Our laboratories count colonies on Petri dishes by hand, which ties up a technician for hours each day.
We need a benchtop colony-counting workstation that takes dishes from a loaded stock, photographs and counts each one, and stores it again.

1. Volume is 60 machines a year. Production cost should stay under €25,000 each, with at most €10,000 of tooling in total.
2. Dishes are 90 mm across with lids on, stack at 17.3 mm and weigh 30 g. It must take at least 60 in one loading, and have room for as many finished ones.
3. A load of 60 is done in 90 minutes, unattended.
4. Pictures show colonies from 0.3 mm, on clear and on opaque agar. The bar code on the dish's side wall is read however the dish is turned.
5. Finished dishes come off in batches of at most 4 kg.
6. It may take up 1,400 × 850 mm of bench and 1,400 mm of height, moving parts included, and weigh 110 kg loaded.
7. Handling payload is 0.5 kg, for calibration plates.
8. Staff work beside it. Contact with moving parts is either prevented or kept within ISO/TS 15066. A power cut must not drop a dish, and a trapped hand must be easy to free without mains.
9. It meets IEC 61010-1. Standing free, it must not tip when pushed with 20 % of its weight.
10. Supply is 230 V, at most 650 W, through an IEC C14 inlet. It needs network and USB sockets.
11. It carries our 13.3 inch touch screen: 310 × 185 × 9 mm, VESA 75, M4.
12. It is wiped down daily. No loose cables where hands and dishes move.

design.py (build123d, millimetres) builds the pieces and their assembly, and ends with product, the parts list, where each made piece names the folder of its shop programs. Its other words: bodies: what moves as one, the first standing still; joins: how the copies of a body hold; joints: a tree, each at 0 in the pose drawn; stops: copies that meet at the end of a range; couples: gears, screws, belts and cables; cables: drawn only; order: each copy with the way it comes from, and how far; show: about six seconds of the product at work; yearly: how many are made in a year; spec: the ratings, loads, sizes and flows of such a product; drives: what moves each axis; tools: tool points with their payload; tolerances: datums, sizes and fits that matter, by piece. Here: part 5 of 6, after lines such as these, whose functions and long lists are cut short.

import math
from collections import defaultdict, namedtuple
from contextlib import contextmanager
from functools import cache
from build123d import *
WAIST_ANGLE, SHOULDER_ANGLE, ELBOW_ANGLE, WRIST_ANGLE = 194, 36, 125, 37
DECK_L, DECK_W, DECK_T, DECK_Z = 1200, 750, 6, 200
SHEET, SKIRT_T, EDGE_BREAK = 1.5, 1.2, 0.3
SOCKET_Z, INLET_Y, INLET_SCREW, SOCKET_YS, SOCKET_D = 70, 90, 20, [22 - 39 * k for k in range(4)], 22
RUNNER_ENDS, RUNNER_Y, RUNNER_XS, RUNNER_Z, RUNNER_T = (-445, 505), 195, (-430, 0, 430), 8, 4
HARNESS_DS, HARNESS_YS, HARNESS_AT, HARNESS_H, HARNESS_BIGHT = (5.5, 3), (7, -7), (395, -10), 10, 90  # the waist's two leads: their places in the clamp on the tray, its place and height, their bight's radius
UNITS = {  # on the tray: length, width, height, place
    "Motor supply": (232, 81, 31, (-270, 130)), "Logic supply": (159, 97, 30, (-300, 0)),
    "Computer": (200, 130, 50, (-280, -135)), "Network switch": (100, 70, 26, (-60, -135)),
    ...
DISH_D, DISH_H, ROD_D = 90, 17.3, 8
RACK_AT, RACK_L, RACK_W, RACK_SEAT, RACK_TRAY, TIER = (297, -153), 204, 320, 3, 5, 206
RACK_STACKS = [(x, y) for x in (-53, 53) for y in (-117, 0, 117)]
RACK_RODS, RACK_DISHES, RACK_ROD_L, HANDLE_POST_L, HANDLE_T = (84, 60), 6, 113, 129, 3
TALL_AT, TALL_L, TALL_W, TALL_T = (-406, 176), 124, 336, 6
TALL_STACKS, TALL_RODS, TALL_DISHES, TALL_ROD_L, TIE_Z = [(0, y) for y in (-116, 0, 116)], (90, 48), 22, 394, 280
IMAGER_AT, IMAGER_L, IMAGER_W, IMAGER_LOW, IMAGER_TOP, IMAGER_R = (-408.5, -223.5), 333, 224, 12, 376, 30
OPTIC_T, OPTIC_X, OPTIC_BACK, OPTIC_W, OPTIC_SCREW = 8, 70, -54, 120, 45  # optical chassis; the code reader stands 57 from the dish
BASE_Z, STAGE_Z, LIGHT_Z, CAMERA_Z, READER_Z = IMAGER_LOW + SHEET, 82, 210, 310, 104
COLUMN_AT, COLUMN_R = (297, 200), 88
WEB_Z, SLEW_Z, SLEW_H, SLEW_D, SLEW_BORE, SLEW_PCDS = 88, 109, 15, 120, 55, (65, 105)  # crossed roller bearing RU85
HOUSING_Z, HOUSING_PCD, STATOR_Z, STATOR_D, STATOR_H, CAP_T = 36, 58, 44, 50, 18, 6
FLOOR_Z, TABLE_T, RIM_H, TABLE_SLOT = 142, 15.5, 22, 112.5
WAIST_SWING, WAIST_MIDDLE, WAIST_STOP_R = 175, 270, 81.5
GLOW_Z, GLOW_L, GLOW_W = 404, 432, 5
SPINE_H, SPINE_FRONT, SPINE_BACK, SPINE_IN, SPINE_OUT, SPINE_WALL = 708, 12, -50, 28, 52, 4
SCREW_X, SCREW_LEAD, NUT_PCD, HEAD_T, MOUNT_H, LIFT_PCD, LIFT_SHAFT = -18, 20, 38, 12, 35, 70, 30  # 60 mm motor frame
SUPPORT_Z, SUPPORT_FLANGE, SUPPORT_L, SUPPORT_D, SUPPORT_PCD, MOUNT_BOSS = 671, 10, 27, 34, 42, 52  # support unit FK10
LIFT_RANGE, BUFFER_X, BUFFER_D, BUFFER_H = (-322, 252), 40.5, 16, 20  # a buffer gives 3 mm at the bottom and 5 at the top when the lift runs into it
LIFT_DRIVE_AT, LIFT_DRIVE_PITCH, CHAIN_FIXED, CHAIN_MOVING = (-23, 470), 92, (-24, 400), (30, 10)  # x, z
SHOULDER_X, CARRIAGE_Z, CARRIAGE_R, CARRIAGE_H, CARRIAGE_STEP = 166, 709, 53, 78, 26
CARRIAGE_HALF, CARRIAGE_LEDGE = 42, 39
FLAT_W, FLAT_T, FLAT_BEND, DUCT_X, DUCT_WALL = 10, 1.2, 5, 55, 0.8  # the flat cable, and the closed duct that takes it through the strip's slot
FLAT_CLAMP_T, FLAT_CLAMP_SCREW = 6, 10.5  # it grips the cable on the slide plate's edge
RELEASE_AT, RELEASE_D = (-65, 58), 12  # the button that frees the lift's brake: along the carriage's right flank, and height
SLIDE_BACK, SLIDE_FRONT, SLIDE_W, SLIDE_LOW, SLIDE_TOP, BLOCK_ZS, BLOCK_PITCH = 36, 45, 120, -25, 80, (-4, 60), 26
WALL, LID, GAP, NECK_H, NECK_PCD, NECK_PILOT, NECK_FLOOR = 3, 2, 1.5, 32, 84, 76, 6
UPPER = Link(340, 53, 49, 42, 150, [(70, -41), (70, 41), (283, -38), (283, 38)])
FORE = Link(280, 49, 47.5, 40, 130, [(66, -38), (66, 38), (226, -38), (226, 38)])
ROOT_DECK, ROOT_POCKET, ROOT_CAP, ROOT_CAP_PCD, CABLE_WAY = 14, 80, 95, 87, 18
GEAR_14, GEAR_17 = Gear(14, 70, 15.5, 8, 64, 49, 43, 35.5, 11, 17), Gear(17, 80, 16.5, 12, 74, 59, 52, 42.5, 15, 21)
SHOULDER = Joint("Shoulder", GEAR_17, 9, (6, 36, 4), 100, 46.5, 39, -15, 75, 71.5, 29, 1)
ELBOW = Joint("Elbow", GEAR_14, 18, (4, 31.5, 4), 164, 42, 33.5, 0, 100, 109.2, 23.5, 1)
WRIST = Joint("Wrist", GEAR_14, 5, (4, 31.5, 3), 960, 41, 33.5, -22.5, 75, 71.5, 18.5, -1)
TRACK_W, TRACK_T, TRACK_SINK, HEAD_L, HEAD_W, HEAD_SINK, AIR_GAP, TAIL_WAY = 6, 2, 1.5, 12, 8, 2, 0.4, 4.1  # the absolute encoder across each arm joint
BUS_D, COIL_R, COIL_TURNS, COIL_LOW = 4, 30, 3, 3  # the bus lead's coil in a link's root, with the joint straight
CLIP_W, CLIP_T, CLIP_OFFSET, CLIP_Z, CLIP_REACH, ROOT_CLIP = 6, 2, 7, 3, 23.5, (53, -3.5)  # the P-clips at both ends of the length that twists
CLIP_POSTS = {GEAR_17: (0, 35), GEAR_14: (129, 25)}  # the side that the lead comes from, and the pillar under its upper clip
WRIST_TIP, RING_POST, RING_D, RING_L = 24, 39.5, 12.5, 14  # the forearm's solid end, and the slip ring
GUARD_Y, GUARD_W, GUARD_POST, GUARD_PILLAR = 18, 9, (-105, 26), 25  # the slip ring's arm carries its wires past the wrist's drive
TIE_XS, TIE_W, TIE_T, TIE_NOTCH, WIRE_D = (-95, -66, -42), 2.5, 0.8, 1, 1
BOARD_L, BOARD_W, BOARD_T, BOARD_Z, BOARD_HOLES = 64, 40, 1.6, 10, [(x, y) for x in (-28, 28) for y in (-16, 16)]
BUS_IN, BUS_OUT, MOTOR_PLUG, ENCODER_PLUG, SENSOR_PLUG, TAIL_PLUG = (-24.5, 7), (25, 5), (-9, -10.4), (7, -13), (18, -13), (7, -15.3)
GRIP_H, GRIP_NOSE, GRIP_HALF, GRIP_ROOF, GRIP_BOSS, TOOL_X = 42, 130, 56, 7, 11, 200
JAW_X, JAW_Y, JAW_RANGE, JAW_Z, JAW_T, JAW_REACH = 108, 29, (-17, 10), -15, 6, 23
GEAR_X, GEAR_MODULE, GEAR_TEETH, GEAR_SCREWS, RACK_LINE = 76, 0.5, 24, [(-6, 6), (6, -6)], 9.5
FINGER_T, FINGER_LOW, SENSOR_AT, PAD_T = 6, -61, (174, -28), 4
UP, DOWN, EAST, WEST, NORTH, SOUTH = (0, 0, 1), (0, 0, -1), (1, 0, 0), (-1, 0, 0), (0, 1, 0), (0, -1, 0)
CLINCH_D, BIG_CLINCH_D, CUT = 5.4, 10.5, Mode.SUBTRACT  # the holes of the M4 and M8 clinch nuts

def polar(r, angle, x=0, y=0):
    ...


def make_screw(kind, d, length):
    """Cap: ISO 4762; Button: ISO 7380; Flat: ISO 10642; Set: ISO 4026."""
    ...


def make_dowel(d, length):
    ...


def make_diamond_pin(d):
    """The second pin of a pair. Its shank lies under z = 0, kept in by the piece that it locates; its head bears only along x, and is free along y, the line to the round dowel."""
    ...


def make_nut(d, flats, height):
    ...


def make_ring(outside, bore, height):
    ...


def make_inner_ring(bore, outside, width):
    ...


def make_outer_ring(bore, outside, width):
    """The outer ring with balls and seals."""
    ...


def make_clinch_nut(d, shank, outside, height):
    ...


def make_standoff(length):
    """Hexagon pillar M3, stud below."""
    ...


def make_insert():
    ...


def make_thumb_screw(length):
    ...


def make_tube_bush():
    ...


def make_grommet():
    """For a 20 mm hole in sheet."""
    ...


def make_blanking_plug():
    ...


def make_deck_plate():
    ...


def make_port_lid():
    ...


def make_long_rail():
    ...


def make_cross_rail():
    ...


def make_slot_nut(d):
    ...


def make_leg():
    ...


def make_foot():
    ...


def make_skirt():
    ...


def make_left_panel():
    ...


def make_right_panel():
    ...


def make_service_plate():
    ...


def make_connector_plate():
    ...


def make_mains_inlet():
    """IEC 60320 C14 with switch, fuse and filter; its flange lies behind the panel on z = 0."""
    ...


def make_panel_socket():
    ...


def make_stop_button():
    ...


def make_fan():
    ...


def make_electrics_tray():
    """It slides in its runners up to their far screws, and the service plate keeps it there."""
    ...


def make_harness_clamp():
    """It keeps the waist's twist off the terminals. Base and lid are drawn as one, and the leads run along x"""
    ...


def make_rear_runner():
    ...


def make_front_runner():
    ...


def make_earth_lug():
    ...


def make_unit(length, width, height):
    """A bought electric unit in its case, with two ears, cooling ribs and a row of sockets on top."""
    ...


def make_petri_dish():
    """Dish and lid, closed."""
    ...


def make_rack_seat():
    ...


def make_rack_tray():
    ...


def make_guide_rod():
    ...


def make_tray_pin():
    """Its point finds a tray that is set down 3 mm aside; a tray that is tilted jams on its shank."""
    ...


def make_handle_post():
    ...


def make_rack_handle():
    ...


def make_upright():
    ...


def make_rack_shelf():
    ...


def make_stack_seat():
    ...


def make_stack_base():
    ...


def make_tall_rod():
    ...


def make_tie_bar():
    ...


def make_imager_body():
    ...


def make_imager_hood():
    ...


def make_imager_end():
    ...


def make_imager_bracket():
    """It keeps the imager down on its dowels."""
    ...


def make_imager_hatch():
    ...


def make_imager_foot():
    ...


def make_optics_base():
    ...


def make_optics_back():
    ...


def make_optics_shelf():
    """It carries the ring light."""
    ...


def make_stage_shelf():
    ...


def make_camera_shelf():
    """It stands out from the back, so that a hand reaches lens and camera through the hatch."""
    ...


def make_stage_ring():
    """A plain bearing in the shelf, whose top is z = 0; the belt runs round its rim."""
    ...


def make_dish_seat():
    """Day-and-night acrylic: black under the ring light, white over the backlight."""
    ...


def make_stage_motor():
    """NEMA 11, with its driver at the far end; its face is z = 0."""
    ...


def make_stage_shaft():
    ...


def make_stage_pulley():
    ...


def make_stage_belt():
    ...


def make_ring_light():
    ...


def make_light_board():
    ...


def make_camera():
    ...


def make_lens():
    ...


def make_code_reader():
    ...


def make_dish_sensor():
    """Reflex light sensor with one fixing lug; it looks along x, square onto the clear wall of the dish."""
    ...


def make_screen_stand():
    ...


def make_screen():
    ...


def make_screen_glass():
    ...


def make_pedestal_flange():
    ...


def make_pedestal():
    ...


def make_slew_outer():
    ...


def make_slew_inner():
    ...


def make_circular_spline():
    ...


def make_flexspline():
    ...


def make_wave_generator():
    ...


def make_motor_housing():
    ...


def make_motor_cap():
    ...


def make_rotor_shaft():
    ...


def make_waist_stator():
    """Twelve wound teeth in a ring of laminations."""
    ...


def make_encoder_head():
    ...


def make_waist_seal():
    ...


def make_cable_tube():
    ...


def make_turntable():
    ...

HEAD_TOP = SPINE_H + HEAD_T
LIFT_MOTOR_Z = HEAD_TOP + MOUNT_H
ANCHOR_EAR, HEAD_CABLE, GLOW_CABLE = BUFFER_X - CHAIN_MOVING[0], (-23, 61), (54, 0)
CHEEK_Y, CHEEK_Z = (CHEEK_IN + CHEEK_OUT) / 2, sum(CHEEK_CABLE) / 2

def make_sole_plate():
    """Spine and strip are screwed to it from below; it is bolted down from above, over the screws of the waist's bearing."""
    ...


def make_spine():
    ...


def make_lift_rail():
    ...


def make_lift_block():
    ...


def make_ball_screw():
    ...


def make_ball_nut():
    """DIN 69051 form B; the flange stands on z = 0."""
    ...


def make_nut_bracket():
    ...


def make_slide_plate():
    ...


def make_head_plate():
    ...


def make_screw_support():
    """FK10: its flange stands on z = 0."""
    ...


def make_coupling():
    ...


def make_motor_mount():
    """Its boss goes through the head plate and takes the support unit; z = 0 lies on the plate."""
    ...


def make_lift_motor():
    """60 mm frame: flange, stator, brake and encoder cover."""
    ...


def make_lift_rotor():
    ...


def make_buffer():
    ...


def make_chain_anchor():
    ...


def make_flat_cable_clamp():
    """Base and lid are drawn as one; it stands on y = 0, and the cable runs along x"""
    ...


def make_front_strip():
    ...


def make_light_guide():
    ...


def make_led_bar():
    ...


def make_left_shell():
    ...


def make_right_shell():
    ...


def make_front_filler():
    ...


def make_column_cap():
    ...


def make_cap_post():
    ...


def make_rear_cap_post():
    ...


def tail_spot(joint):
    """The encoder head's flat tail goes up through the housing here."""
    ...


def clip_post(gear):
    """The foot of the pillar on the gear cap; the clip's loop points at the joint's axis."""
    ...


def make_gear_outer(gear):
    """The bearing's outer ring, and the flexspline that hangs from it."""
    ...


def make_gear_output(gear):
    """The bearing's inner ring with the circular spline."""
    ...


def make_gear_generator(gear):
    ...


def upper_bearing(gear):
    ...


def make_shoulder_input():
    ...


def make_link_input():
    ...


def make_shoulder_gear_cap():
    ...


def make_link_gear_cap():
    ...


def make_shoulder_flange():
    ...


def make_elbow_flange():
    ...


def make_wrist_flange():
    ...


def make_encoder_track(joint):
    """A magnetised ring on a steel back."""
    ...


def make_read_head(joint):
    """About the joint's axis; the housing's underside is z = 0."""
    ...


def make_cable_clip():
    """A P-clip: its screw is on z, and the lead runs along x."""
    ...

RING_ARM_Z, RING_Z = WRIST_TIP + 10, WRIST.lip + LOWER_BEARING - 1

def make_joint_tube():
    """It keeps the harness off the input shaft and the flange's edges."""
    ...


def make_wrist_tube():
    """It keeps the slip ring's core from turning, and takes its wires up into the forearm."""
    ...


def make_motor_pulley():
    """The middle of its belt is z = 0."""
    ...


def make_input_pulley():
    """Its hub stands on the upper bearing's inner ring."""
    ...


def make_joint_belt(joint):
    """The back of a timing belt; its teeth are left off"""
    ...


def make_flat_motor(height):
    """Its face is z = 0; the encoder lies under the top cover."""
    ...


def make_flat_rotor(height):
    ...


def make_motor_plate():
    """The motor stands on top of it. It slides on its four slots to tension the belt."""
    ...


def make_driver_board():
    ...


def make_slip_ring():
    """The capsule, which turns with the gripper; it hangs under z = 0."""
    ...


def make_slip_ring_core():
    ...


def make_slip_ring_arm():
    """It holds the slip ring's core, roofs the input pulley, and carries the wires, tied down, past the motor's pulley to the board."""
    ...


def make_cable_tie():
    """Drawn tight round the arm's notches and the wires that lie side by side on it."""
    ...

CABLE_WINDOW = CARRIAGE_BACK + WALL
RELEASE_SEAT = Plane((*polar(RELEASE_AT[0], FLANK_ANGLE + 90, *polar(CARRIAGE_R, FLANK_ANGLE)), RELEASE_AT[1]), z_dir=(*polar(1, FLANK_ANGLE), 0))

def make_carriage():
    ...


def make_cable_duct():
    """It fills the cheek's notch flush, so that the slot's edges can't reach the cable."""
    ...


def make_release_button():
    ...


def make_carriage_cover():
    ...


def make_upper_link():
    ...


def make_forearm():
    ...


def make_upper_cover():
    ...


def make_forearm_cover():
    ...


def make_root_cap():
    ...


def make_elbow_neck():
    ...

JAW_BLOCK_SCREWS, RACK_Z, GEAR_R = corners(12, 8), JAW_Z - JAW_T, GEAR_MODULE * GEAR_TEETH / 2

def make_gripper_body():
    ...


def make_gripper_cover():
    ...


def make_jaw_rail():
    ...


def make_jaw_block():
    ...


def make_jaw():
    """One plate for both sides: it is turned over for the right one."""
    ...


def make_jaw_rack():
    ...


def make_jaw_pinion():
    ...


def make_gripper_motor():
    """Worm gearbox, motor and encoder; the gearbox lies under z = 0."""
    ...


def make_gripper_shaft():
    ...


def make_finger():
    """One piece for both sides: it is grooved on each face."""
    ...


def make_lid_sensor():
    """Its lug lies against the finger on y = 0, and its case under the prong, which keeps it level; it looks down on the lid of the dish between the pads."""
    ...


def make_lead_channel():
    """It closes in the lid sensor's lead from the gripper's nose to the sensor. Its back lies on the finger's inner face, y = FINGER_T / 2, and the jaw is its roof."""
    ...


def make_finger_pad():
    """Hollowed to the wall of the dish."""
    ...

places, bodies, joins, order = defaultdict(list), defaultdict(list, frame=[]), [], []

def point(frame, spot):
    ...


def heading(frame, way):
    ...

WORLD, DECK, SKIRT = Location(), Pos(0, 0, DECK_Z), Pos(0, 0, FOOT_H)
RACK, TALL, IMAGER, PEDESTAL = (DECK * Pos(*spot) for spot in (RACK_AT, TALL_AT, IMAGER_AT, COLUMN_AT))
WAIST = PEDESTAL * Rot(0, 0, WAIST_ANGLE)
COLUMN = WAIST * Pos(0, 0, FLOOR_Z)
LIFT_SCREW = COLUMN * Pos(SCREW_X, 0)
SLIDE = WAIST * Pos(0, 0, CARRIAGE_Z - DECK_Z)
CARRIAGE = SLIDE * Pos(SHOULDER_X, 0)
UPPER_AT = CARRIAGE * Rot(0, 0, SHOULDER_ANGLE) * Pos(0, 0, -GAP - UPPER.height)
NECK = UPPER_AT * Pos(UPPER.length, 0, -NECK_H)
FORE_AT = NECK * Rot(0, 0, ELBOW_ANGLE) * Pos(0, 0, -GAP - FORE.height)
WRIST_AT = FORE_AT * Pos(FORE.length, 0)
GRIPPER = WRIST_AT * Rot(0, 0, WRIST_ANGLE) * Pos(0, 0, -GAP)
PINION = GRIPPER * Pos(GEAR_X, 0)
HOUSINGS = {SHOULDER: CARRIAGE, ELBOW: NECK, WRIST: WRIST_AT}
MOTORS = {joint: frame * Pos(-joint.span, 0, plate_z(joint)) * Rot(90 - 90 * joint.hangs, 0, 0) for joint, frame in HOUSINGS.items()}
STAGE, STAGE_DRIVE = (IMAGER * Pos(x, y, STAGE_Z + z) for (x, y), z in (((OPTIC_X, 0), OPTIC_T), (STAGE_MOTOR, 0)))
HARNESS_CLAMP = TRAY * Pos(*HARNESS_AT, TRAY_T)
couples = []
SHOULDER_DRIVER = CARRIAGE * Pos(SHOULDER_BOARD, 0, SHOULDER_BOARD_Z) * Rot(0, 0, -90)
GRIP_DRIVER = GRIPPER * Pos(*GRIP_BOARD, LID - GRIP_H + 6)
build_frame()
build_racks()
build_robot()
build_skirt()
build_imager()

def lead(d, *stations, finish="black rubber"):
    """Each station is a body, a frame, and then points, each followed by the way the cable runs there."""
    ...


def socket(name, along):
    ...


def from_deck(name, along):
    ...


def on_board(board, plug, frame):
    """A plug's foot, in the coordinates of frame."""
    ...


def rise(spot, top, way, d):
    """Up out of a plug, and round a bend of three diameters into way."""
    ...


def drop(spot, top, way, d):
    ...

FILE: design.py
lead(3, from_deck("Waist drive", 26), ("frame", PEDESTAL, (-60, -12, -86), (1, 0.3, 0), (-17, 0, -24), UP, (-17, 0, HOUSING_Z - CAP_T - 9), UP))
WAY_OUT = COLUMN * Rot(0, 0, TABLE_SLOT)
for d, seat, (start, way, y, x, finish) in zip(HARNESS_DS, HARNESS_YS, ((socket("Fuse block", 36), EAST, 1.6, -41, "black rubber"), (socket("Safety relay", -2), NORTH, -2.8, -35, "yellow rubber"))):
    lead(d, ("frame", SKIRT, *rise(start, 82, way, d)),
         ("frame", HARNESS_CLAMP, (-45, seat, 45), (1, 0, -2), (-10, seat, HARNESS_H / 2), EAST, (10, seat, HARNESS_H / 2), EAST, (10 + HARNESS_BIGHT - seat, HARNESS_BIGHT, 25), NORTH),
         ("frame", PEDESTAL, (60, -12 - seat, -68), WEST), ("frame", WAIST * Rot(0, 0, TABLE_SLOT), (0, y, -24), UP, (0, y, 10), UP),
         ("column", WAY_OUT, (0, y, -25), UP, (19, y, -6), EAST, (52, y, -6), EAST, (71, y, 13), UP), ("column", COLUMN, (x, 59, 70), UP, (x, 59, LIFT_DRIVE_AT[1] - 40), UP), finish=finish)
lead(5, ("column", COLUMN, (HEAD_CABLE[0] - 2, 61, LIFT_DRIVE_AT[1] + 40), UP, (HEAD_CABLE[0] - 2, 61, LIFT_MOTOR_Z + 50), UP, (SCREW_X, 36, LIFT_MOTOR_Z + 70), SOUTH))
lead(3, ("column", COLUMN, (HEAD_CABLE[0] + 3, 61, LIFT_DRIVE_AT[1] + 40), UP, *rise((HEAD_CABLE[0] + 3, 61, SPINE_H), HEAD_TOP + 20, SOUTH, 3), (-10, 43, HEAD_TOP + 20), EAST, (14, 40, HEAD_TOP + 20), (1, -0.4, 0),
         *drop((*GLOW_CABLE, SPINE_H), HEAD_TOP + 20, (1, -1, 0), 3), (56, 0, GLOW_Z + GLOW_L / 2 + 6), DOWN))
lead(8, ("column", COLUMN, (CHAIN_FIXED[0], SPINE_OUT + 7, LIFT_DRIVE_AT[1] - 40), DOWN, (CHAIN_FIXED[0], SPINE_OUT + 7, 205), DOWN, (3, 63, 178), EAST),
     ("carriage", SLIDE, (CHAIN_MOVING[0], SLIDE_W / 2 + 7, -162), UP, (CHAIN_MOVING[0], SLIDE_W / 2 + 7, CHAIN_MOVING[1] + 6), UP), finish="black plastic")


def through_clip(joint, frame):
    """The bus lead passes its upper clip and turns down into the joint's tube; in the coordinates of frame."""
    foot = frame.inverse() * HOUSINGS[joint] * Pos(0, 0, joint.lip) * clip_post(joint.gear)
    z, inward = CLIP_POSTS[joint.gear][1] + CLIP_Z, heading(foot, WEST)
    before, axis = (point(foot, (x, CLIP_OFFSET, z)) for x in (CLIP_W / 2 + 1, -CLIP_REACH))
    return [before, inward, *drop((*axis[:2], 0), axis[2], inward, BUS_D)]


def coil(link, angle):
    """Out of the tube, round a clockwise coil, and through the lower clip. The coil winds and unwinds like a clock spring: the elbow's 164 degrees spread over 0.7 m of lead."""
    bend, turns, top, out = 3 * BUS_D, COIL_TURNS - angle / 360, link.height - ROOT_DECK - CLIP_Z, ROOT_CLIP[1] + CLIP_OFFSET
    r, steps = COIL_R * COIL_TURNS / turns, 6 * COIL_TURNS
    end, swerve = math.degrees(math.asin((out + bend) / (r + bend))), (r * r - bend * bend) / (2 * r)
    start = end + 360 * turns
    leg = start + math.degrees(math.atan2(swerve, bend))
    run = [(0, 0, COIL_LOW + bend), DOWN, (*polar(bend, leg), COIL_LOW), (*polar(1, leg), 0), (*polar(swerve, leg - 90, *polar(bend + swerve, leg)), COIL_LOW), (*polar(1, leg - 90), 0)]
    for k in range(steps + 1):
        here = start + (end - start) * k / steps
        run += [(*polar(r, here), COIL_LOW + (top - COIL_LOW) * k / steps), (*polar(1, here - 90), 0)]
    return run + [(polar(r + bend, end)[0], out, top), EAST, (ROOT_CLIP[0] + 2 * CLIP_W, out, top), EAST]


def under_board(board, frame):
    """A read head's tail comes in from the side, to the socket under the board's edge."""
    local = frame.inverse() * board
    return [point(local, (*TAIL_PLUG, -1)), heading(local, NORTH)]


PLUGS = (BUS_IN, BUS_OUT, MOTOR_PLUG, ENCODER_PLUG, SENSOR_PLUG)
bus_in, bus_out, phases, encoder, _ = (on_board(SHOULDER_DRIVER, plug, CARRIAGE) for plug in PLUGS)
CLAMP_Y, BEHIND_STRIP = (SLIDE_W + FLAT_CLAMP_T) / 2, DUCT_X - FLAT_BEND
lead(FLAT_T, ("carriage", SLIDE, (CHAIN_MOVING[0], SLIDE_W / 2 + 7, CHAIN_MOVING[1] + 6), UP, (CHAIN_MOVING[0], CLAMP_Y, CHEEK_Z - 6), UP, (SLIDE_BACK, CLAMP_Y, CHEEK_Z), EAST,
              (BEHIND_STRIP - FLAT_BEND, CLAMP_Y, CHEEK_Z), EAST, (BEHIND_STRIP, CLAMP_Y - FLAT_BEND, CHEEK_Z), SOUTH, (BEHIND_STRIP, CHEEK_Y + FLAT_BEND, CHEEK_Z), SOUTH,
              (DUCT_X, CHEEK_Y, CHEEK_Z), EAST, (76, CHEEK_Y, CHEEK_Z), EAST), ("carriage", CARRIAGE, *drop(bus_in, 70, EAST, 2)))  # flat, eight cores of 0.34 mm2 in PTFE, on edge
for side, finish in ((-1, "red rubber"), (1, "black rubber")):  # two of its cores branch off to the release button
    z = RELEASE_AT[1] + 2 * side
    lead(WIRE_D, ("carriage", CARRIAGE, (CABLE_WINDOW, CHEEK_Y, CHEEK_Z + 4 * side), EAST, (-94, 27, z), SOUTH, (-96, -6, z), SOUTH, (-82, -24.5, z), EAST,
                  tuple(RELEASE_SEAT.origin - RELEASE_SEAT.z_dir * 16 + Vector(0, 0, 2 * side)), tuple(RELEASE_SEAT.z_dir)), finish=finish)
lead(3, ("carriage", CARRIAGE, *rise(phases, 66, WEST, 3), (-52, phases[1], 66), WEST))
lead(2, ("carriage", CARRIAGE, *rise(encoder, 64, WEST, 2), (-51.2, encoder[1], 64), WEST))
# The read heads' tails are flat, 3.5 wide with six cores (3.3 V, two returns, clock, data, select), and stuck down along their way
TAIL_T, ON_LEDGE = 0.5, CARRIAGE_LEDGE + 1
lead(TAIL_T, ("carriage", CARRIAGE, (*polar(SHOULDER.track_r + HEAD_W / 2, SHOULDER.head_angle), 1), (*polar(1, SHOULDER.head_angle), 0), *rise((*tail_spot(SHOULDER), 5), ON_LEDGE + 2, (-0.5, -1, 0), 1),
              (20, -40, ON_LEDGE), (-1, -0.5, 0), (-40, -39, ON_LEDGE), (-1, 0.3, 0), (-49, -28, ON_LEDGE + 4), NORTH, (-50, -11, ON_LEDGE + 4), NORTH, *under_board(SHOULDER_DRIVER, CARRIAGE)))
into_shoulder = [*rise(bus_out, 71, EAST, BUS_D), (27, bus_out[1], 69), EAST, (40, bus_out[1] / 2, 68), NORTH, *through_clip(SHOULDER, CARRIAGE)]
UPPER_DRIVER, FORE_DRIVER = (Pos(link.board, 0, BOARD_Z) for link in (UPPER, FORE))
bus_in, bus_out, phases, encoder, _ = (on_board(UPPER_DRIVER, plug, WORLD) for plug in PLUGS)
lead(BUS_D, ("carriage", CARRIAGE, *into_shoulder), ("upper link", UPPER_AT, *coil(UPPER, SHOULDER_ANGLE), *drop(bus_in, 35.5, EAST, BUS_D)))
lead(3, ("upper link", UPPER_AT, *rise(phases, 33, EAST, 3), (212, phases[1], 33), EAST))
lead(2, ("upper link", UPPER_AT, *rise(encoder, 28, EAST, 2), (213.7, encoder[1], 28), EAST))
lead(TAIL_T, ("upper link", NECK, (ELBOW.track_r + HEAD_W / 2, 0, 1), EAST, *rise((*tail_spot(ELBOW), 5), NECK_H + 14, SOUTH, 1)),
     ("upper link", UPPER_AT, (UPPER.length, -45, 14), WEST, (305, -45.5, 14), WEST, (172, -46, 9), WEST, (UPPER.board + TAIL_PLUG[0], -32, BOARD_Z - 1), NORTH, *under_board(UPPER_DRIVER, WORLD)))
into_elbow = [*rise(bus_out, 35.5, (1, 0.5, 0), BUS_D), (230, 27, 35.5), EAST, (308, 27.5, 34), EAST, *through_clip(ELBOW, UPPER_AT)]
bus_in, bus_out, phases, encoder, _ = (on_board(FORE_DRIVER, plug, WORLD) for plug in PLUGS)
lead(BUS_D, ("upper link", UPPER_AT, *into_elbow), ("forearm", FORE_AT, *coil(FORE, ELBOW_ANGLE), *drop(bus_in, 35.5, EAST, BUS_D)))
lead(3, ("forearm", FORE_AT, *rise(phases, 31, EAST, 3), (154, phases[1], 31), EAST, (189.7, phases[1], 16), EAST))
lead(2, ("forearm", FORE_AT, *rise(encoder, 26, EAST, 2), (158, encoder[1], 26), EAST, (191.4, encoder[1], 11), EAST))
lead(TAIL_T, ("forearm", WRIST_AT, (*polar(WRIST.track_r + HEAD_W / 2, WRIST.head_angle), 1), (*polar(1, WRIST.head_angle), 0), *rise((*tail_spot(WRIST), 5), WRIST_TIP + 4, (-0.3, -1, 0), 1)),
     ("forearm", FORE_AT, (FORE.length, -43.5, 28), WEST, (250, -43.5, 27), WEST, (152, -43.5, 9), WEST, (FORE.board + TAIL_PLUG[0], -30, BOARD_Z - 1), NORTH, *under_board(FORE_DRIVER, WORLD)))
ON_GUARD = RING_ARM_Z + SHEET + WIRE_D / 2
lead(WIRE_D, ("forearm", FORE_AT, *rise(bus_out, ON_GUARD, (1, 1, 0), WIRE_D)),  # the slip ring's six wires lie side by side, and are drawn as one
     ("forearm", WRIST_AT, (GUARD_POST[0], GUARD_Y, ON_GUARD), EAST, (TIE_XS[-1] + 8, GUARD_Y, ON_GUARD), EAST, *drop((0, 0, RING_Z + 5), ON_GUARD + 0.5, (1, -1, 0), WIRE_D)))
bus_in, _, phases, encoder, sensor = (on_board(GRIP_DRIVER, plug, GRIPPER) for plug in PLUGS)
lead(1.5, ("gripper", GRIPPER, (-5.6, 2.7, -13.5), (-1, 0.48, 0), *drop(bus_in, -13.5, (-1, 0.48, 0), 1.5)))
lead(2, ("gripper", GRIPPER, *rise(phases, -16.5, EAST, 2), (GEAR_X - 41, -3, -15), EAST))
lead(1.5, ("gripper", GRIPPER, *rise(encoder, -20, EAST, 1.5), (GEAR_X - 38, -7, -16), NORTH))
lead(2, ("gripper", GRIPPER, *rise(sensor, -19, (1, -0.4, 0), 2), (72, -22, -32), EAST),
     ("right jaw", GRIPPER, (100, -JAW_Y, -28), (1, 0, 0.3), (122, -JAW_Y, RACK_Z - 1.3), EAST, (132, -JAW_Y, RACK_Z - 1.3), EAST, (139, -39, -32), (0, -1, -1), (149, -49.6, -40.2), EAST, (SENSOR_AT[0] - 7.5, -55, -40.2), EAST))


# ======== Axes

def hinge(name, on, moves, frame, travel=None, **after):
    """A main axis has its whole range once the arm is lifted over the racks, and the other joints stand as after says."""
    return {"name": name, "type": "hinge", "on": on, "moves": moves, "at": point(frame, (0, 0, 0)), "axis": UP, **({"range": travel, "after": {"lift": 150, **after}} if travel else {})}


def about(swing, pose):
    return [-swing - pose, swing - pose]


DRIVEN_FROM = ((SHOULDER, "carriage"), (ELBOW, "upper link"), (WRIST, "forearm"))
joints = [
    hinge("waist", "frame", "column", PEDESTAL * Pos(0, 0, SLEW_Z), about(WAIST_SWING, WAIST_ANGLE - WAIST_MIDDLE)),
    hinge("waist rotor", "frame", "waist rotor", PEDESTAL * Pos(0, 0, STATOR_Z)),
    {"name": "lift", "type": "slide", "on": "column", "moves": "carriage", "at": point(SLIDE, (SLIDE_BACK, 0, CARRIAGE_STEP)), "axis": UP, "range": LIFT_RANGE, "after": {"shoulder": -55}},
    hinge("lift screw", "column", "lift screw", LIFT_SCREW * Pos(0, 0, SUPPORT_Z + SUPPORT_FLANGE)),
    hinge("shoulder", "carriage", "upper link", CARRIAGE, about(SHOULDER.swing, SHOULDER_ANGLE), elbow=-ELBOW_ANGLE),
    hinge("elbow", "upper link", "forearm", NECK, about(ELBOW.swing, ELBOW_ANGLE), wrist=180 - WRIST_ANGLE),
    hinge("wrist", "forearm", "gripper", WRIST_AT, about(WRIST.swing, WRIST_ANGLE)),
    *[hinge(f"{joint.name.lower()} {part}", on, f"{joint.name.lower()} {part}", frame)
      for joint, on in DRIVEN_FROM for part, frame in (("input", HOUSINGS[joint] * Pos(0, 0, joint.lip + upper_bearing(joint.gear))), ("rotor", MOTORS[joint]))],
    hinge("stage", "frame", "stage", STAGE * Pos(0, 0, -OPTIC_T / 2)),
    hinge("stage rotor", "frame", "stage rotor", STAGE_DRIVE),
    hinge("grip pinion", "gripper", "grip pinion", PINION * Pos(0, 0, RACK_Z)),
    *[{"name": name, "type": "slide", "on": "gripper", "moves": body, "at": point(GRIPPER, (JAW_X, side * JAW_Y, JAW_Z)), "axis": heading(GRIPPER, (0, side, 0)), "range": JAW_RANGE}
      for name, body, side in (("grip", "left jaw", 1), ("right jaw", "right jaw", -1))],
]

couples += [
    {"follows": "waist rotor", "drive": "waist", "ratio": -50, "between": ["Wave generator-1", "Flexspline-1"], "unit": True},
    {"follows": "lift screw", "drive": "lift", "ratio": -360 / SCREW_LEAD, "between": ["Ball screw-1", "Ball nut-1"], "unit": True},
    {"follows": "grip pinion", "drive": "grip", "ratio": -math.degrees(1 / GEAR_R), "between": ["Jaw pinion-1", "Jaw rack-1"]},
    {"follows": "right jaw", "drive": "grip pinion", "ratio": -math.radians(GEAR_R), "between": ["Jaw rack-2", "Jaw pinion-1"]},
]


def move(seconds, waist, x, y, z, bearing_angle, grip, bend=1):
    """Brings the undersides of the fingertips to x, y, z, with the column and the gripper turned to these angles.
    Seen from the shoulder, the elbow lies to the right of the wrist with bend 1, and to the left with -1."""
    shoulder, wrist = polar(SHOULDER_X, waist, *COLUMN_AT), polar(-TOOL_X, bearing_angle, x, y)
    a, b, c = UPPER.length, FORE.length, math.dist(shoulder, wrist)
    elbow = bend * math.degrees(math.acos((c * c - a * a - b * b) / (2 * a * b)))
    upper = math.degrees(math.atan2(wrist[1] - shoulder[1], wrist[0] - shoulder[0]) - bend * math.acos((a * a + c * c - b * b) / (2 * a * c))) % 360
    goal = {"waist": waist - WAIST_ANGLE, "lift": z - point(GRIPPER, (0, 0, FINGER_LOW))[2], "shoulder": upper - waist - SHOULDER_ANGLE,
            "elbow": elbow - ELBOW_ANGLE, "wrist": bearing_angle - upper - elbow - WRIST_ANGLE, "grip": grip}
    return {"move": {name: round(value, 2) for name, value in goal.items()}, "seconds": seconds}


OPEN, SHUT, TRAVEL_Z = 4, DISH_D / 2 - 2 + PAD_T - JAW_Y - JAW_REACH, 630
STACK_Z, RACK_TOP = DECK_Z + 2 * TALL_T + (TALL_DISHES - 1) * DISH_H + 1, DECK_Z + RACK_SEAT + TIER + RACK_TRAY + RACK_DISHES * DISH_H + 1
STAGE_X, STAGE_Y, STAGE_TOP = IMAGER_AT[0] + OPTIC_X, IMAGER_AT[1], DECK_Z + STAGE_Z + OPTIC_T + 10
OUTPUT = (RACK_AT[0] + RACK_STACKS[1][0], RACK_AT[1])
WAY_IN = (260, 160, 80, 0)  # from the stage: the gripper comes down clear of the stop button, and waits outside while the camera works
CHANGE_AT = (-170, -30)  # between here and the stacks the elbow changes sides, above the racks; at the stacks it bends forward and stays over the deck


def level_run(stations, grip):
    return [move(0.12, 225, STAGE_X + out, STAGE_Y, STAGE_TOP, 180, grip) for out in stations]


show = [
    {"move": {"lift": 100}, "seconds": 0.3},
    move(0.5, 200, *CHANGE_AT, TRAVEL_Z, 180, OPEN),
    move(0.6, 175, *TALL_AT, TRAVEL_Z, 180, OPEN, -1), move(0.2, 175, *TALL_AT, STACK_Z, 180, OPEN, -1),
    move(0.2, 175, *TALL_AT, STACK_Z, 180, SHUT, -1), move(0.2, 175, *TALL_AT, TRAVEL_Z, 180, SHUT, -1),
    move(0.6, 200, *CHANGE_AT, TRAVEL_Z, 180, SHUT), move(0.3, 225, STAGE_X + WAY_IN[0], STAGE_Y, TRAVEL_Z, 180, SHUT), move(0.5, 225, STAGE_X + WAY_IN[0], STAGE_Y, STAGE_TOP, 180, SHUT),
    *level_run(WAY_IN[1:], SHUT), {"move": {"grip": OPEN}, "seconds": 0.1}, *level_run(WAY_IN[2:0:-1], OPEN),
    {"move": {"stage": 360}, "seconds": 0.3}, {"light": True, "seconds": 0.2},
    *level_run(WAY_IN[2:], OPEN), {"move": {"grip": SHUT}, "seconds": 0.1}, *level_run(WAY_IN[2::-1], SHUT),
    move(0.4, 225, STAGE_X + WAY_IN[0], STAGE_Y, TRAVEL_Z - 50, 180, SHUT),
    move(0.6, 205, *OUTPUT, TRAVEL_Z - 50, 360, SHUT), move(0.2, 205, *OUTPUT, RACK_TOP, 360, SHUT),
    move(0.2, 205, *OUTPUT, RACK_TOP, 360, OPEN), move(0.2, 205, *OUTPUT, TRAVEL_Z - 50, 360, OPEN),
]

if __name__ == "__main__":
    assembly = Compound(children=[
        *[place * make_long_rail() for place in places["Long rail"]],  # Long rail
        *[place * make_cross_rail() for place in places["Cross rail"]],  # Cross rail
        *[place * make_slot_nut(8) for place in places["Slot nut M8"]],  # Slot nut M8
        *[place * make_slot_nut(5) for place in places["Slot nut M5"]],  # Slot nut M5
        *[place * make_leg() for place in places["Leg"]],  # Leg
        *[place * make_deck_plate() for place in places["Deck plate"]],  # Deck plate
        *[place * make_clinch_nut(8, BIG_CLINCH_D, 12.7, 5.5) for place in places["Clinch nut M8"]],  # Clinch nut M8
        *[place * make_blanking_plug() for place in places["Blanking plug"]],  # Blanking plug
        *[place * make_stop_button() for place in places["Stop button"]],  # Stop button
        *[place * make_nut(SOCKET_D, 27, 4) for place in places["Panel nut"]],  # Panel nut
        *[place * make_ring(8, 4.3, 0.5) for place in places["Earth lock washer"]],  # Earth lock washer
        *[place * make_earth_lug() for place in places["Earth lug"]],  # Earth lug
        *[place * make_port_lid() for place in places["Port lid"]],  # Port lid
        *[place * make_thumb_screw(8) for place in places["Lid knob"]],  # Lid knob
        *[place * make_rack_seat() for place in places["Rack seat"]],  # Rack seat
        *[place * make_tray_pin() for place in places["Tray pin"]],  # Tray pin
        *[place * make_upright() for place in places["Upright"]],  # Upright
        *[place * make_rack_tray() for place in places["Rack tray"]],  # Rack tray
        *[place * make_guide_rod() for place in places["Guide rod"]],  # Guide rod
        *[place * make_handle_post() for place in places["Handle post"]],  # Handle post
        *[place * make_rack_handle() for place in places["Rack handle"]],  # Rack handle
        *[place * make_petri_dish() for place in places["Petri dish"]],  # Petri dish
        *[place * make_rack_shelf() for place in places["Rack shelf"]],  # Rack shelf
        *[place * make_stack_seat() for place in places["Stack seat"]],  # Stack seat
        *[place * make_stack_base() for place in places["Stack base"]],  # Stack base
        *[place * make_tall_rod() for place in places["Tall rod"]],  # Tall rod
        *[place * make_tie_bar() for place in places["Tie bar"]],  # Tie bar
        *[place * make_thumb_screw(10) for place in places["Stack knob"]],  # Stack knob
        *[place * make_turntable() for place in places["Turntable"]],  # Turntable
        *[place * make_sole_plate() for place in places["Sole plate"]],  # Sole plate
        *[place * make_outer_ring(10, 19, 5) for place in places["Bearing 6800 outer"]],  # Bearing 6800 outer
        *[place * make_inner_ring(10, 19, 5) for place in places["Bearing 6800 inner"]],  # Bearing 6800 inner
        *[place * make_buffer() for place in places["Buffer"]],  # Buffer
        *[place * make_dowel(4, 12) for place in places["Dowel 4x12"]],  # Dowel 4x12
        *[place * make_dowel(4, 24) for place in places["Dowel 4x24"]],  # Dowel 4x24
        *[place * make_diamond_pin(4) for place in places["Diamond pin 4x5"]],  # Diamond pin 4x5
        *[place * make_spine() for place in places["Spine"]],  # Spine
        *[place * make_lift_rail() for place in places["Lift rail"]],  # Lift rail
        *[place * make_lift_block() for place in places["Lift block"]],  # Lift block
        *[place * make_ball_screw() for place in places["Ball screw"]],  # Ball screw
        *[place * make_ball_nut() for place in places["Ball nut"]],  # Ball nut
        *[place * make_nut_bracket() for place in places["Nut bracket"]],  # Nut bracket
        *[place * make_slide_plate() for place in places["Slide plate"]],  # Slide plate
        *[place * make_chain_anchor() for place in places["Chain anchor"]],  # Chain anchor
        *[place * make_unit(LIFT_DRIVE_PITCH - 12, 46, 20) for place in places["Lift drive"]],  # Lift drive
        *[place * make_front_strip() for place in places["Front strip"]],  # Front strip
        *[place * make_light_guide() for place in places["Light guide"]],  # Light guide
        *[place * make_led_bar() for place in places["LED bar"]],  # LED bar
        *[place * make_head_plate() for place in places["Head plate"]],  # Head plate
        *[place * make_motor_mount() for place in places["Motor mount"]],  # Motor mount
        *[place * make_screw_support() for place in places["Screw support"]],  # Screw support
        *[place * make_ring(15, 10, SUPPORT_L) for place in places["Support sleeve"]],  # Support sleeve
        *[place * make_cap_post() for place in places["Cap post"]],  # Cap post
        *[place * make_rear_cap_post() for place in places["Rear cap post"]],  # Rear cap post
        *[place * make_nut(10, 16, 6) for place in places["Locknut"]],  # Locknut
        *[place * make_lift_motor() for place in places["Lift motor"]],  # Lift motor
        *[place * make_lift_rotor() for place in places["Lift rotor"]],  # Lift rotor
        *[place * make_coupling() for place in places["Coupling"]],  # Coupling
        *[place * make_slew_outer() for place in places["Slewing ring outer"]],  # Slewing ring outer
        *[place * make_slew_inner() for place in places["Slewing ring inner"]],  # Slewing ring inner
        *[place * make_pedestal() for place in places["Pedestal"]],  # Pedestal
        *[place * make_waist_seal() for place in places["Waist seal"]],  # Waist seal
        *[place * make_dowel(6, 16) for place in places["Dowel 6x16"]],  # Dowel 6x16
        *[place * make_flexspline() for place in places["Flexspline"]],  # Flexspline
        *[place * make_circular_spline() for place in places["Circular spline"]],  # Circular spline
        *[place * make_motor_housing() for place in places["Motor housing"]],  # Motor housing
        *[place * make_outer_ring(20, 32, 7) for place in places["Bearing 6804 outer"]],  # Bearing 6804 outer
        *[place * make_inner_ring(20, 32, 7) for place in places["Bearing 6804 inner"]],  # Bearing 6804 inner
        *[place * make_waist_stator() for place in places["Waist stator"]],  # Waist stator
        *[place * make_rotor_shaft() for place in places["Rotor shaft"]],  # Rotor shaft
        *[place * make_ring(30, 22.04, STATOR_H - 2) for place in places["Waist magnet"]],  # Waist magnet
        *[place * make_motor_cap() for place in places["Motor cap"]],  # Motor cap
        *[place * make_ring(7, 5.6, CAP_T + 3) for place in places["Lead bush"]],  # Lead bush
        *[place * make_encoder_head() for place in places["Encoder head"]],  # Encoder head
        *[place * make_ring(30, 20.06, 6) for place in places["Encoder ring"]],  # Encoder ring
        *[place * make_wave_generator() for place in places["Wave generator"]],  # Wave generator
        *[place * make_cable_tube() for place in places["Cable tube"]],  # Cable tube
        *[place * make_tube_bush() for place in places["Tube bush"]],  # Tube bush
        *[place * make_pedestal_flange() for place in places["Pedestal flange"]],  # Pedestal flange
        *[place * make_dowel(6, 12) for place in places["Dowel 6x12"]],  # Dowel 6x12
        *[place * make_diamond_pin(6) for place in places["Diamond pin 6x5"]],  # Diamond pin 6x5
        *[place * make_carriage() for place in places["Carriage"]],  # Carriage
        *[place * make_read_head(SHOULDER) for place in places["Shoulder read head"]],  # Shoulder read head
        *[place * make_read_head(ELBOW) for place in places["Link read head"]],  # Link read head
        *[place * make_gear_output(GEAR_17) for place in places["Gear 17 output"]],  # Gear 17 output
        *[place * make_gear_outer(GEAR_17) for place in places["Gear 17 outer"]],  # Gear 17 outer
        *[place * make_shoulder_flange() for place in places["Shoulder flange"]],  # Shoulder flange
        *[place * make_dowel(3, 10) for place in places["Dowel 3x10"]],  # Dowel 3x10
        *[place * make_shoulder_input() for place in places["Shoulder input"]],  # Shoulder input
        *[place * make_gear_generator(GEAR_17) for place in places["Gear 17 generator"]],  # Gear 17 generator
        *[place * make_shoulder_gear_cap() for place in places["Shoulder gear cap"]],  # Shoulder gear cap
        *[place * make_input_pulley() for place in places["Input pulley"]],  # Input pulley
        *[place * make_joint_tube() for place in places["Joint tube"]],  # Joint tube
        *[place * make_motor_plate() for place in places["Motor plate"]],  # Motor plate
        *[place * make_flat_motor(SHOULDER.motor_h) for place in places["Shoulder motor"]],  # Shoulder motor
        *[place * make_flat_rotor(SHOULDER.motor_h) for place in places["Shoulder rotor"]],  # Shoulder rotor
        *[place * make_motor_pulley() for place in places["Motor pulley"]],  # Motor pulley
        *[place * make_joint_belt(SHOULDER) for place in places["Shoulder belt"]],  # Shoulder belt
        *[place * make_standoff(15) for place in places["Pillar M3x15"]],  # Pillar M3x15
        *[place * make_standoff(6) for place in places["Pillar M3x6"]],  # Pillar M3x6
        *[place * make_standoff(25) for place in places["Pillar M3x25"]],  # Pillar M3x25
        *[place * make_standoff(35) for place in places["Pillar M3x35"]],  # Pillar M3x35
        *[place * make_cable_clip() for place in places["Cable clip"]],  # Cable clip
        *[place * make_cable_duct() for place in places["Cable duct"]],  # Cable duct
        *[place * make_flat_cable_clamp() for place in places["Flat cable clamp"]],  # Flat cable clamp
        *[place * make_harness_clamp() for place in places["Harness clamp"]],  # Harness clamp
        *[place * make_release_button() for place in places["Release button"]],  # Release button
        *[place * make_nut(RELEASE_D, 14, 2) for place in places["Release nut"]],  # Release nut
        *[place * make_driver_board() for place in places["Driver board"]],  # Driver board
        *[place * make_carriage_cover() for place in places["Carriage cover"]],  # Carriage cover
        *[place * make_insert() for place in places["Insert M3"]],  # Insert M3
        *[place * make_column_cap() for place in places["Column cap"]],  # Column cap
        *[place * make_left_shell() for place in places["Left shell"]],  # Left shell
        *[place * make_right_shell() for place in places["Right shell"]],  # Right shell
        *[place * make_front_filler() for place in places["Front filler"]],  # Front filler
        *[place * make_upper_link() for place in places["Upper link"]],  # Upper link
        *[place * make_elbow_neck() for place in places["Elbow neck"]],  # Elbow neck
        *[place * make_gear_output(GEAR_14) for place in places["Gear 14 output"]],  # Gear 14 output
        *[place * make_gear_outer(GEAR_14) for place in places["Gear 14 outer"]],  # Gear 14 outer
        *[place * make_elbow_flange() for place in places["Elbow flange"]],  # Elbow flange
        *[place * make_link_input() for place in places["Link input"]],  # Link input
        *[place * make_gear_generator(GEAR_14) for place in places["Gear 14 generator"]],  # Gear 14 generator
        *[place * make_link_gear_cap() for place in places["Link gear cap"]],  # Link gear cap
        *[place * make_flat_motor(ELBOW.motor_h) for place in places["Elbow motor"]],  # Elbow motor
        *[place * make_flat_rotor(ELBOW.motor_h) for place in places["Elbow rotor"]],  # Elbow rotor
        *[place * make_joint_belt(ELBOW) for place in places["Elbow belt"]],  # Elbow belt
        *[place * make_encoder_track(SHOULDER) for place in places["Shoulder encoder track"]],  # Shoulder encoder track
        *[place * make_encoder_track(ELBOW) for place in places["Link encoder track"]],  # Link encoder track
        *[place * make_upper_cover() for place in places["Upper cover"]],  # Upper cover
        *[place * make_root_cap() for place in places["Root cap"]],  # Root cap
        *[place * make_forearm() for place in places["Forearm"]],  # Forearm
        *[place * make_wrist_flange() for place in places["Wrist flange"]],  # Wrist flange
        *[place * make_flat_motor(WRIST.motor_h) for place in places["Wrist motor"]],  # Wrist motor
        *[place * make_flat_rotor(WRIST.motor_h) for place in places["Wrist rotor"]],  # Wrist rotor
        *[place * make_joint_belt(WRIST) for place in places["Wrist belt"]],  # Wrist belt
        *[place * make_standoff(10) for place in places["Pillar M3x10"]],  # Pillar M3x10
        *[place * make_slip_ring_arm() for place in places["Slip ring arm"]],  # Slip ring arm
        *[place * make_cable_tie() for place in places["Cable tie"]],  # Cable tie
        *[place * make_wrist_tube() for place in places["Wrist tube"]],  # Wrist tube
        *[place * make_slip_ring() for place in places["Slip ring"]],  # Slip ring
        *[place * make_slip_ring_core() for place in places["Slip ring core"]],  # Slip ring core
        *[place * make_forearm_cover() for place in places["Forearm cover"]],  # Forearm cover
        *[place * make_gripper_body() for place in places["Gripper body"]],  # Gripper body
        *[place * make_jaw_rail() for place in places["Jaw rail"]],  # Jaw rail
        *[place * make_jaw_block() for place in places["Jaw block"]],  # Jaw block
        *[place * make_gripper_motor() for place in places["Gripper motor"]],  # Gripper motor
        *[place * make_gripper_shaft() for place in places["Gripper shaft"]],  # Gripper shaft
        *[place * make_jaw_pinion() for place in places["Jaw pinion"]],  # Jaw pinion
        *[place * make_jaw() for place in places["Jaw"]],  # Jaw
        *[place * make_jaw_rack() for place in places["Jaw rack"]],  # Jaw rack
        *[place * make_finger() for place in places["Finger"]],  # Finger
        *[place * make_finger_pad() for place in places["Finger pad"]],  # Finger pad
        *[place * make_dish_sensor() for place in places["Dish sensor"]],  # Dish sensor
        *[place * make_lid_sensor() for place in places["Lid sensor"]],  # Lid sensor
        *[place * make_lead_channel() for place in places["Lead channel"]],  # Lead channel
        *[place * make_gripper_cover() for place in places["Gripper cover"]],  # Gripper cover
        *[place * make_skirt() for place in places["Skirt"]],  # Skirt
        *[place * make_left_panel() for place in places["Left panel"]],  # Left panel
        *[place * make_clinch_nut(4, CLINCH_D, 7.9, 2) for place in places["Clinch nut M4"]],  # Clinch nut M4
        *[place * make_right_panel() for place in places["Right panel"]],  # Right panel
        *[place * make_ring(7.1, 4, RUNNER_Z) for place in places["Tray standoff"]],  # Tray standoff
        *[place * make_front_runner() for place in places["Front runner"]],  # Front runner
        *[place * make_rear_runner() for place in places["Rear runner"]],  # Rear runner
        *[place * make_connector_plate() for place in places["Connector plate"]],  # Connector plate
        *[place * make_mains_inlet() for place in places["Mains inlet"]],  # Mains inlet
        *[place * make_panel_socket() for place in places["Panel socket"]],  # Panel socket
        *[place * make_electrics_tray() for place in places["Electrics tray"]],  # Electrics tray
        *[place * make_unit(*UNITS["Motor supply"][:3]) for place in places["Motor supply"]],  # Motor supply
        *[place * make_unit(*UNITS["Logic supply"][:3]) for place in places["Logic supply"]],  # Logic supply
        *[place * make_unit(*UNITS["Computer"][:3]) for place in places["Computer"]],  # Computer
        *[place * make_unit(*UNITS["Network switch"][:3]) for place in places["Network switch"]],  # Network switch
        *[place * make_unit(*UNITS["Motion controller"][:3]) for place in places["Motion controller"]],  # Motion controller
        *[place * make_unit(*UNITS["Safety relay"][:3]) for place in places["Safety relay"]],  # Safety relay
        *[place * make_unit(*UNITS["Contactor"][:3]) for place in places["Contactor"]],  # Contactor
        *[place * make_unit(*UNITS["Backup contactor"][:3]) for place in places["Backup contactor"]],  # Backup contactor
        *[place * make_unit(*UNITS["Fuse block"][:3]) for place in places["Fuse block"]],  # Fuse block
        *[place * make_unit(*UNITS["Waist drive"][:3]) for place in places["Waist drive"]],  # Waist drive
        *[place * make_unit(*UNITS["IO module"][:3]) for place in places["IO module"]],  # IO module
        *[place * make_unit(*UNITS["Shunt regulator"][:3]) for place in places["Shunt regulator"]],  # Shunt regulator
        *[place * make_unit(*UNITS["Motion monitor"][:3]) for place in places["Motion monitor"]],  # Motion monitor
        *[place * make_unit(*UNITS["Release supply"][:3]) for place in places["Release supply"]],  # Release supply
        *[place * make_service_plate() for place in places["Service plate"]],  # Service plate
        *[place * make_fan() for place in places["Fan"]],  # Fan
        *[place * make_foot() for place in places["Foot"]],  # Foot
        *[place * make_screen_stand() for place in places["Screen stand"]],  # Screen stand
        *[place * make_screen() for place in places["Screen"]],  # Screen
        *[place * make_screen_glass() for place in places["Screen glass"]],  # Screen glass
        *[place * make_imager_body() for place in places["Imager body"]],  # Imager body
        *[place * make_imager_hood() for place in places["Imager hood"]],  # Imager hood
        *[place * make_grommet() for place in places["Grommet"]],  # Grommet
        *[place * make_optics_base() for place in places["Optics base"]],  # Optics base
        *[place * make_light_board() for place in places["Light board"]],  # Light board
        *[place * make_optics_back() for place in places["Optics back"]],  # Optics back
        *[place * make_code_reader() for place in places["Code reader"]],  # Code reader
        *[place * make_stage_shelf() for place in places["Stage shelf"]],  # Stage shelf
        *[place * make_stage_motor() for place in places["Stage motor"]],  # Stage motor
        *[place * make_stage_shaft() for place in places["Stage shaft"]],  # Stage shaft
        *[place * make_stage_pulley() for place in places["Stage pulley"]],  # Stage pulley
        *[place * make_stage_ring() for place in places["Stage ring"]],  # Stage ring
        *[place * make_ring(9, 4.3, 0.8) for place in places["Washer M4"]],  # Washer M4
        *[place * make_stage_belt() for place in places["Stage belt"]],  # Stage belt
        *[place * make_dish_seat() for place in places["Dish seat"]],  # Dish seat
        *[place * make_optics_shelf() for place in places["Optics shelf"]],  # Optics shelf
        *[place * make_ring_light() for place in places["Ring light"]],  # Ring light
        *[place * make_camera_shelf() for place in places["Camera shelf"]],  # Camera shelf
        *[place * make_camera() for place in places["Camera"]],  # Camera
        *[place * make_lens() for place in places["Lens"]],  # Lens
        *[place * make_imager_end() for place in places["Imager end"]],  # Imager end
        *[place * make_imager_foot() for place in places["Imager foot"]],  # Imager foot
        *[place * make_imager_hatch() for place in places["Imager hatch"]],  # Imager hatch
        *[place * make_imager_bracket() for place in places["Imager bracket"]],  # Imager bracket
        *[place * make_screw("Cap", 8, 45) for place in places["Cap screw M8x45"]],  # Cap screw M8x45
        *[place * make_screw("Flat", 5, 16) for place in places["Flat screw M5x16"]],  # Flat screw M5x16
        *[place * make_screw("Button", 4, 6) for place in places["Button screw M4x6"]],  # Button screw M4x6
        *[place * make_screw("Flat", 4, 10) for place in places["Flat screw M4x10"]],  # Flat screw M4x10
        *[place * make_screw("Flat", 4, 8) for place in places["Flat screw M4x8"]],  # Flat screw M4x8
        *[place * make_screw("Button", 4, 10) for place in places["Button screw M4x10"]],  # Button screw M4x10
        *[place * make_screw("Flat", 4, 12) for place in places["Flat screw M4x12"]],  # Flat screw M4x12
        *[place * make_screw("Button", 3, 8) for place in places["Button screw M3x8"]],  # Button screw M3x8
        *[place * make_screw("Button", 3, 10) for place in places["Button screw M3x10"]],  # Button screw M3x10
        *[place * make_screw("Cap", 5, 20) for place in places["Cap screw M5x20"]],  # Cap screw M5x20
        *[place * make_screw("Cap", 5, 25) for place in places["Cap screw M5x25"]],  # Cap screw M5x25
        *[place * make_screw("Cap", 6, 12) for place in places["Cap screw M6x12"]],  # Cap screw M6x12
        *[place * make_screw("Cap", 3, 12) for place in places["Cap screw M3x12"]],  # Cap screw M3x12
        *[place * make_screw("Cap", 3, 10) for place in places["Cap screw M3x10"]],  # Cap screw M3x10
        *[place * make_screw("Set", 4, 5) for place in places["Set screw M4x5"]],  # Set screw M4x5
        *[place * make_screw("Cap", 4, 25) for place in places["Cap screw M4x25"]],  # Cap screw M4x25
        *[place * make_screw("Cap", 6, 20) for place in places["Cap screw M6x20"]],  # Cap screw M6x20
        *[place * make_screw("Cap", 4, 14) for place in places["Cap screw M4x14"]],  # Cap screw M4x14
        *[place * make_screw("Cap", 5, 16) for place in places["Cap screw M5x16"]],  # Cap screw M5x16
        *[place * make_screw("Button", 4, 8) for place in places["Button screw M4x8"]],  # Button screw M4x8
        *[place * make_screw("Cap", 6, 25) for place in places["Cap screw M6x25"]],  # Cap screw M6x25
        *[place * make_screw("Cap", 3, 20) for place in places["Cap screw M3x20"]],  # Cap screw M3x20
        *[place * make_screw("Set", 4, 6) for place in places["Set screw M4x6"]],  # Set screw M4x6
        *[place * make_screw("Cap", 4, 50) for place in places["Cap screw M4x50"]],  # Cap screw M4x50
        *[place * make_screw("Cap", 3, 8) for place in places["Cap screw M3x8"]],  # Cap screw M3x8
        *[place * make_screw("Cap", 3, 6) for place in places["Cap screw M3x6"]],  # Cap screw M3x6
        *[place * make_screw("Set", 3, 6) for place in places["Set screw M3x6"]],  # Set screw M3x6
        *[place * make_screw("Cap", 3, 30) for place in places["Cap screw M3x30"]],  # Cap screw M3x30
        *[place * make_screw("Flat", 3, 6) for place in places["Flat screw M3x6"]],  # Flat screw M3x6
        *[place * make_screw("Set", 3, 4) for place in places["Set screw M3x4"]],  # Set screw M3x4
        *[place * make_screw("Button", 3, 6) for place in places["Button screw M3x6"]],  # Button screw M3x6
        *[place * make_screw("Cap", 5, 14) for place in places["Cap screw M5x14"]],  # Cap screw M5x14
        *[place * make_screw("Cap", 3, 25) for place in places["Cap screw M3x25"]],  # Cap screw M3x25
        *[place * make_screw("Cap", 4, 16) for place in places["Cap screw M4x16"]],  # Cap screw M4x16
        *[place * make_screw("Flat", 3, 8) for place in places["Flat screw M3x8"]],  # Flat screw M3x8
        *[place * make_screw("Cap", 2, 6) for place in places["Cap screw M2x6"]],  # Cap screw M2x6
        *[place * make_screw("Set", 3, 3) for place in places["Set screw M3x3"]],  # Set screw M3x3
        *[place * make_screw("Cap", 2, 16) for place in places["Cap screw M2x16"]],  # Cap screw M2x16
        *[place * make_screw("Cap", 2, 8) for place in places["Cap screw M2x8"]],  # Cap screw M2x8
        *[place * make_screw("Cap", 2, 10) for place in places["Cap screw M2x10"]],  # Cap screw M2x10
        *[place * make_screw("Button", 3, 12) for place in places["Button screw M3x12"]],  # Button screw M3x12
        *[place * make_screw("Cap", 8, 20) for place in places["Cap screw M8x20"]],  # Cap screw M8x20
        *[place * make_screw("Cap", 4, 10) for place in places["Cap screw M4x10"]],  # Cap screw M4x10
        *[place * make_screw("Flat", 4, 16) for place in places["Flat screw M4x16"]],  # Flat screw M4x16
        *[place * make_screw("Set", 3, 5) for place in places["Set screw M3x5"]],  # Set screw M3x5
        *[place * make_screw("Cap", 2.5, 8) for place in places["Cap screw M2.5x8"]],  # Cap screw M2.5x8
    ])
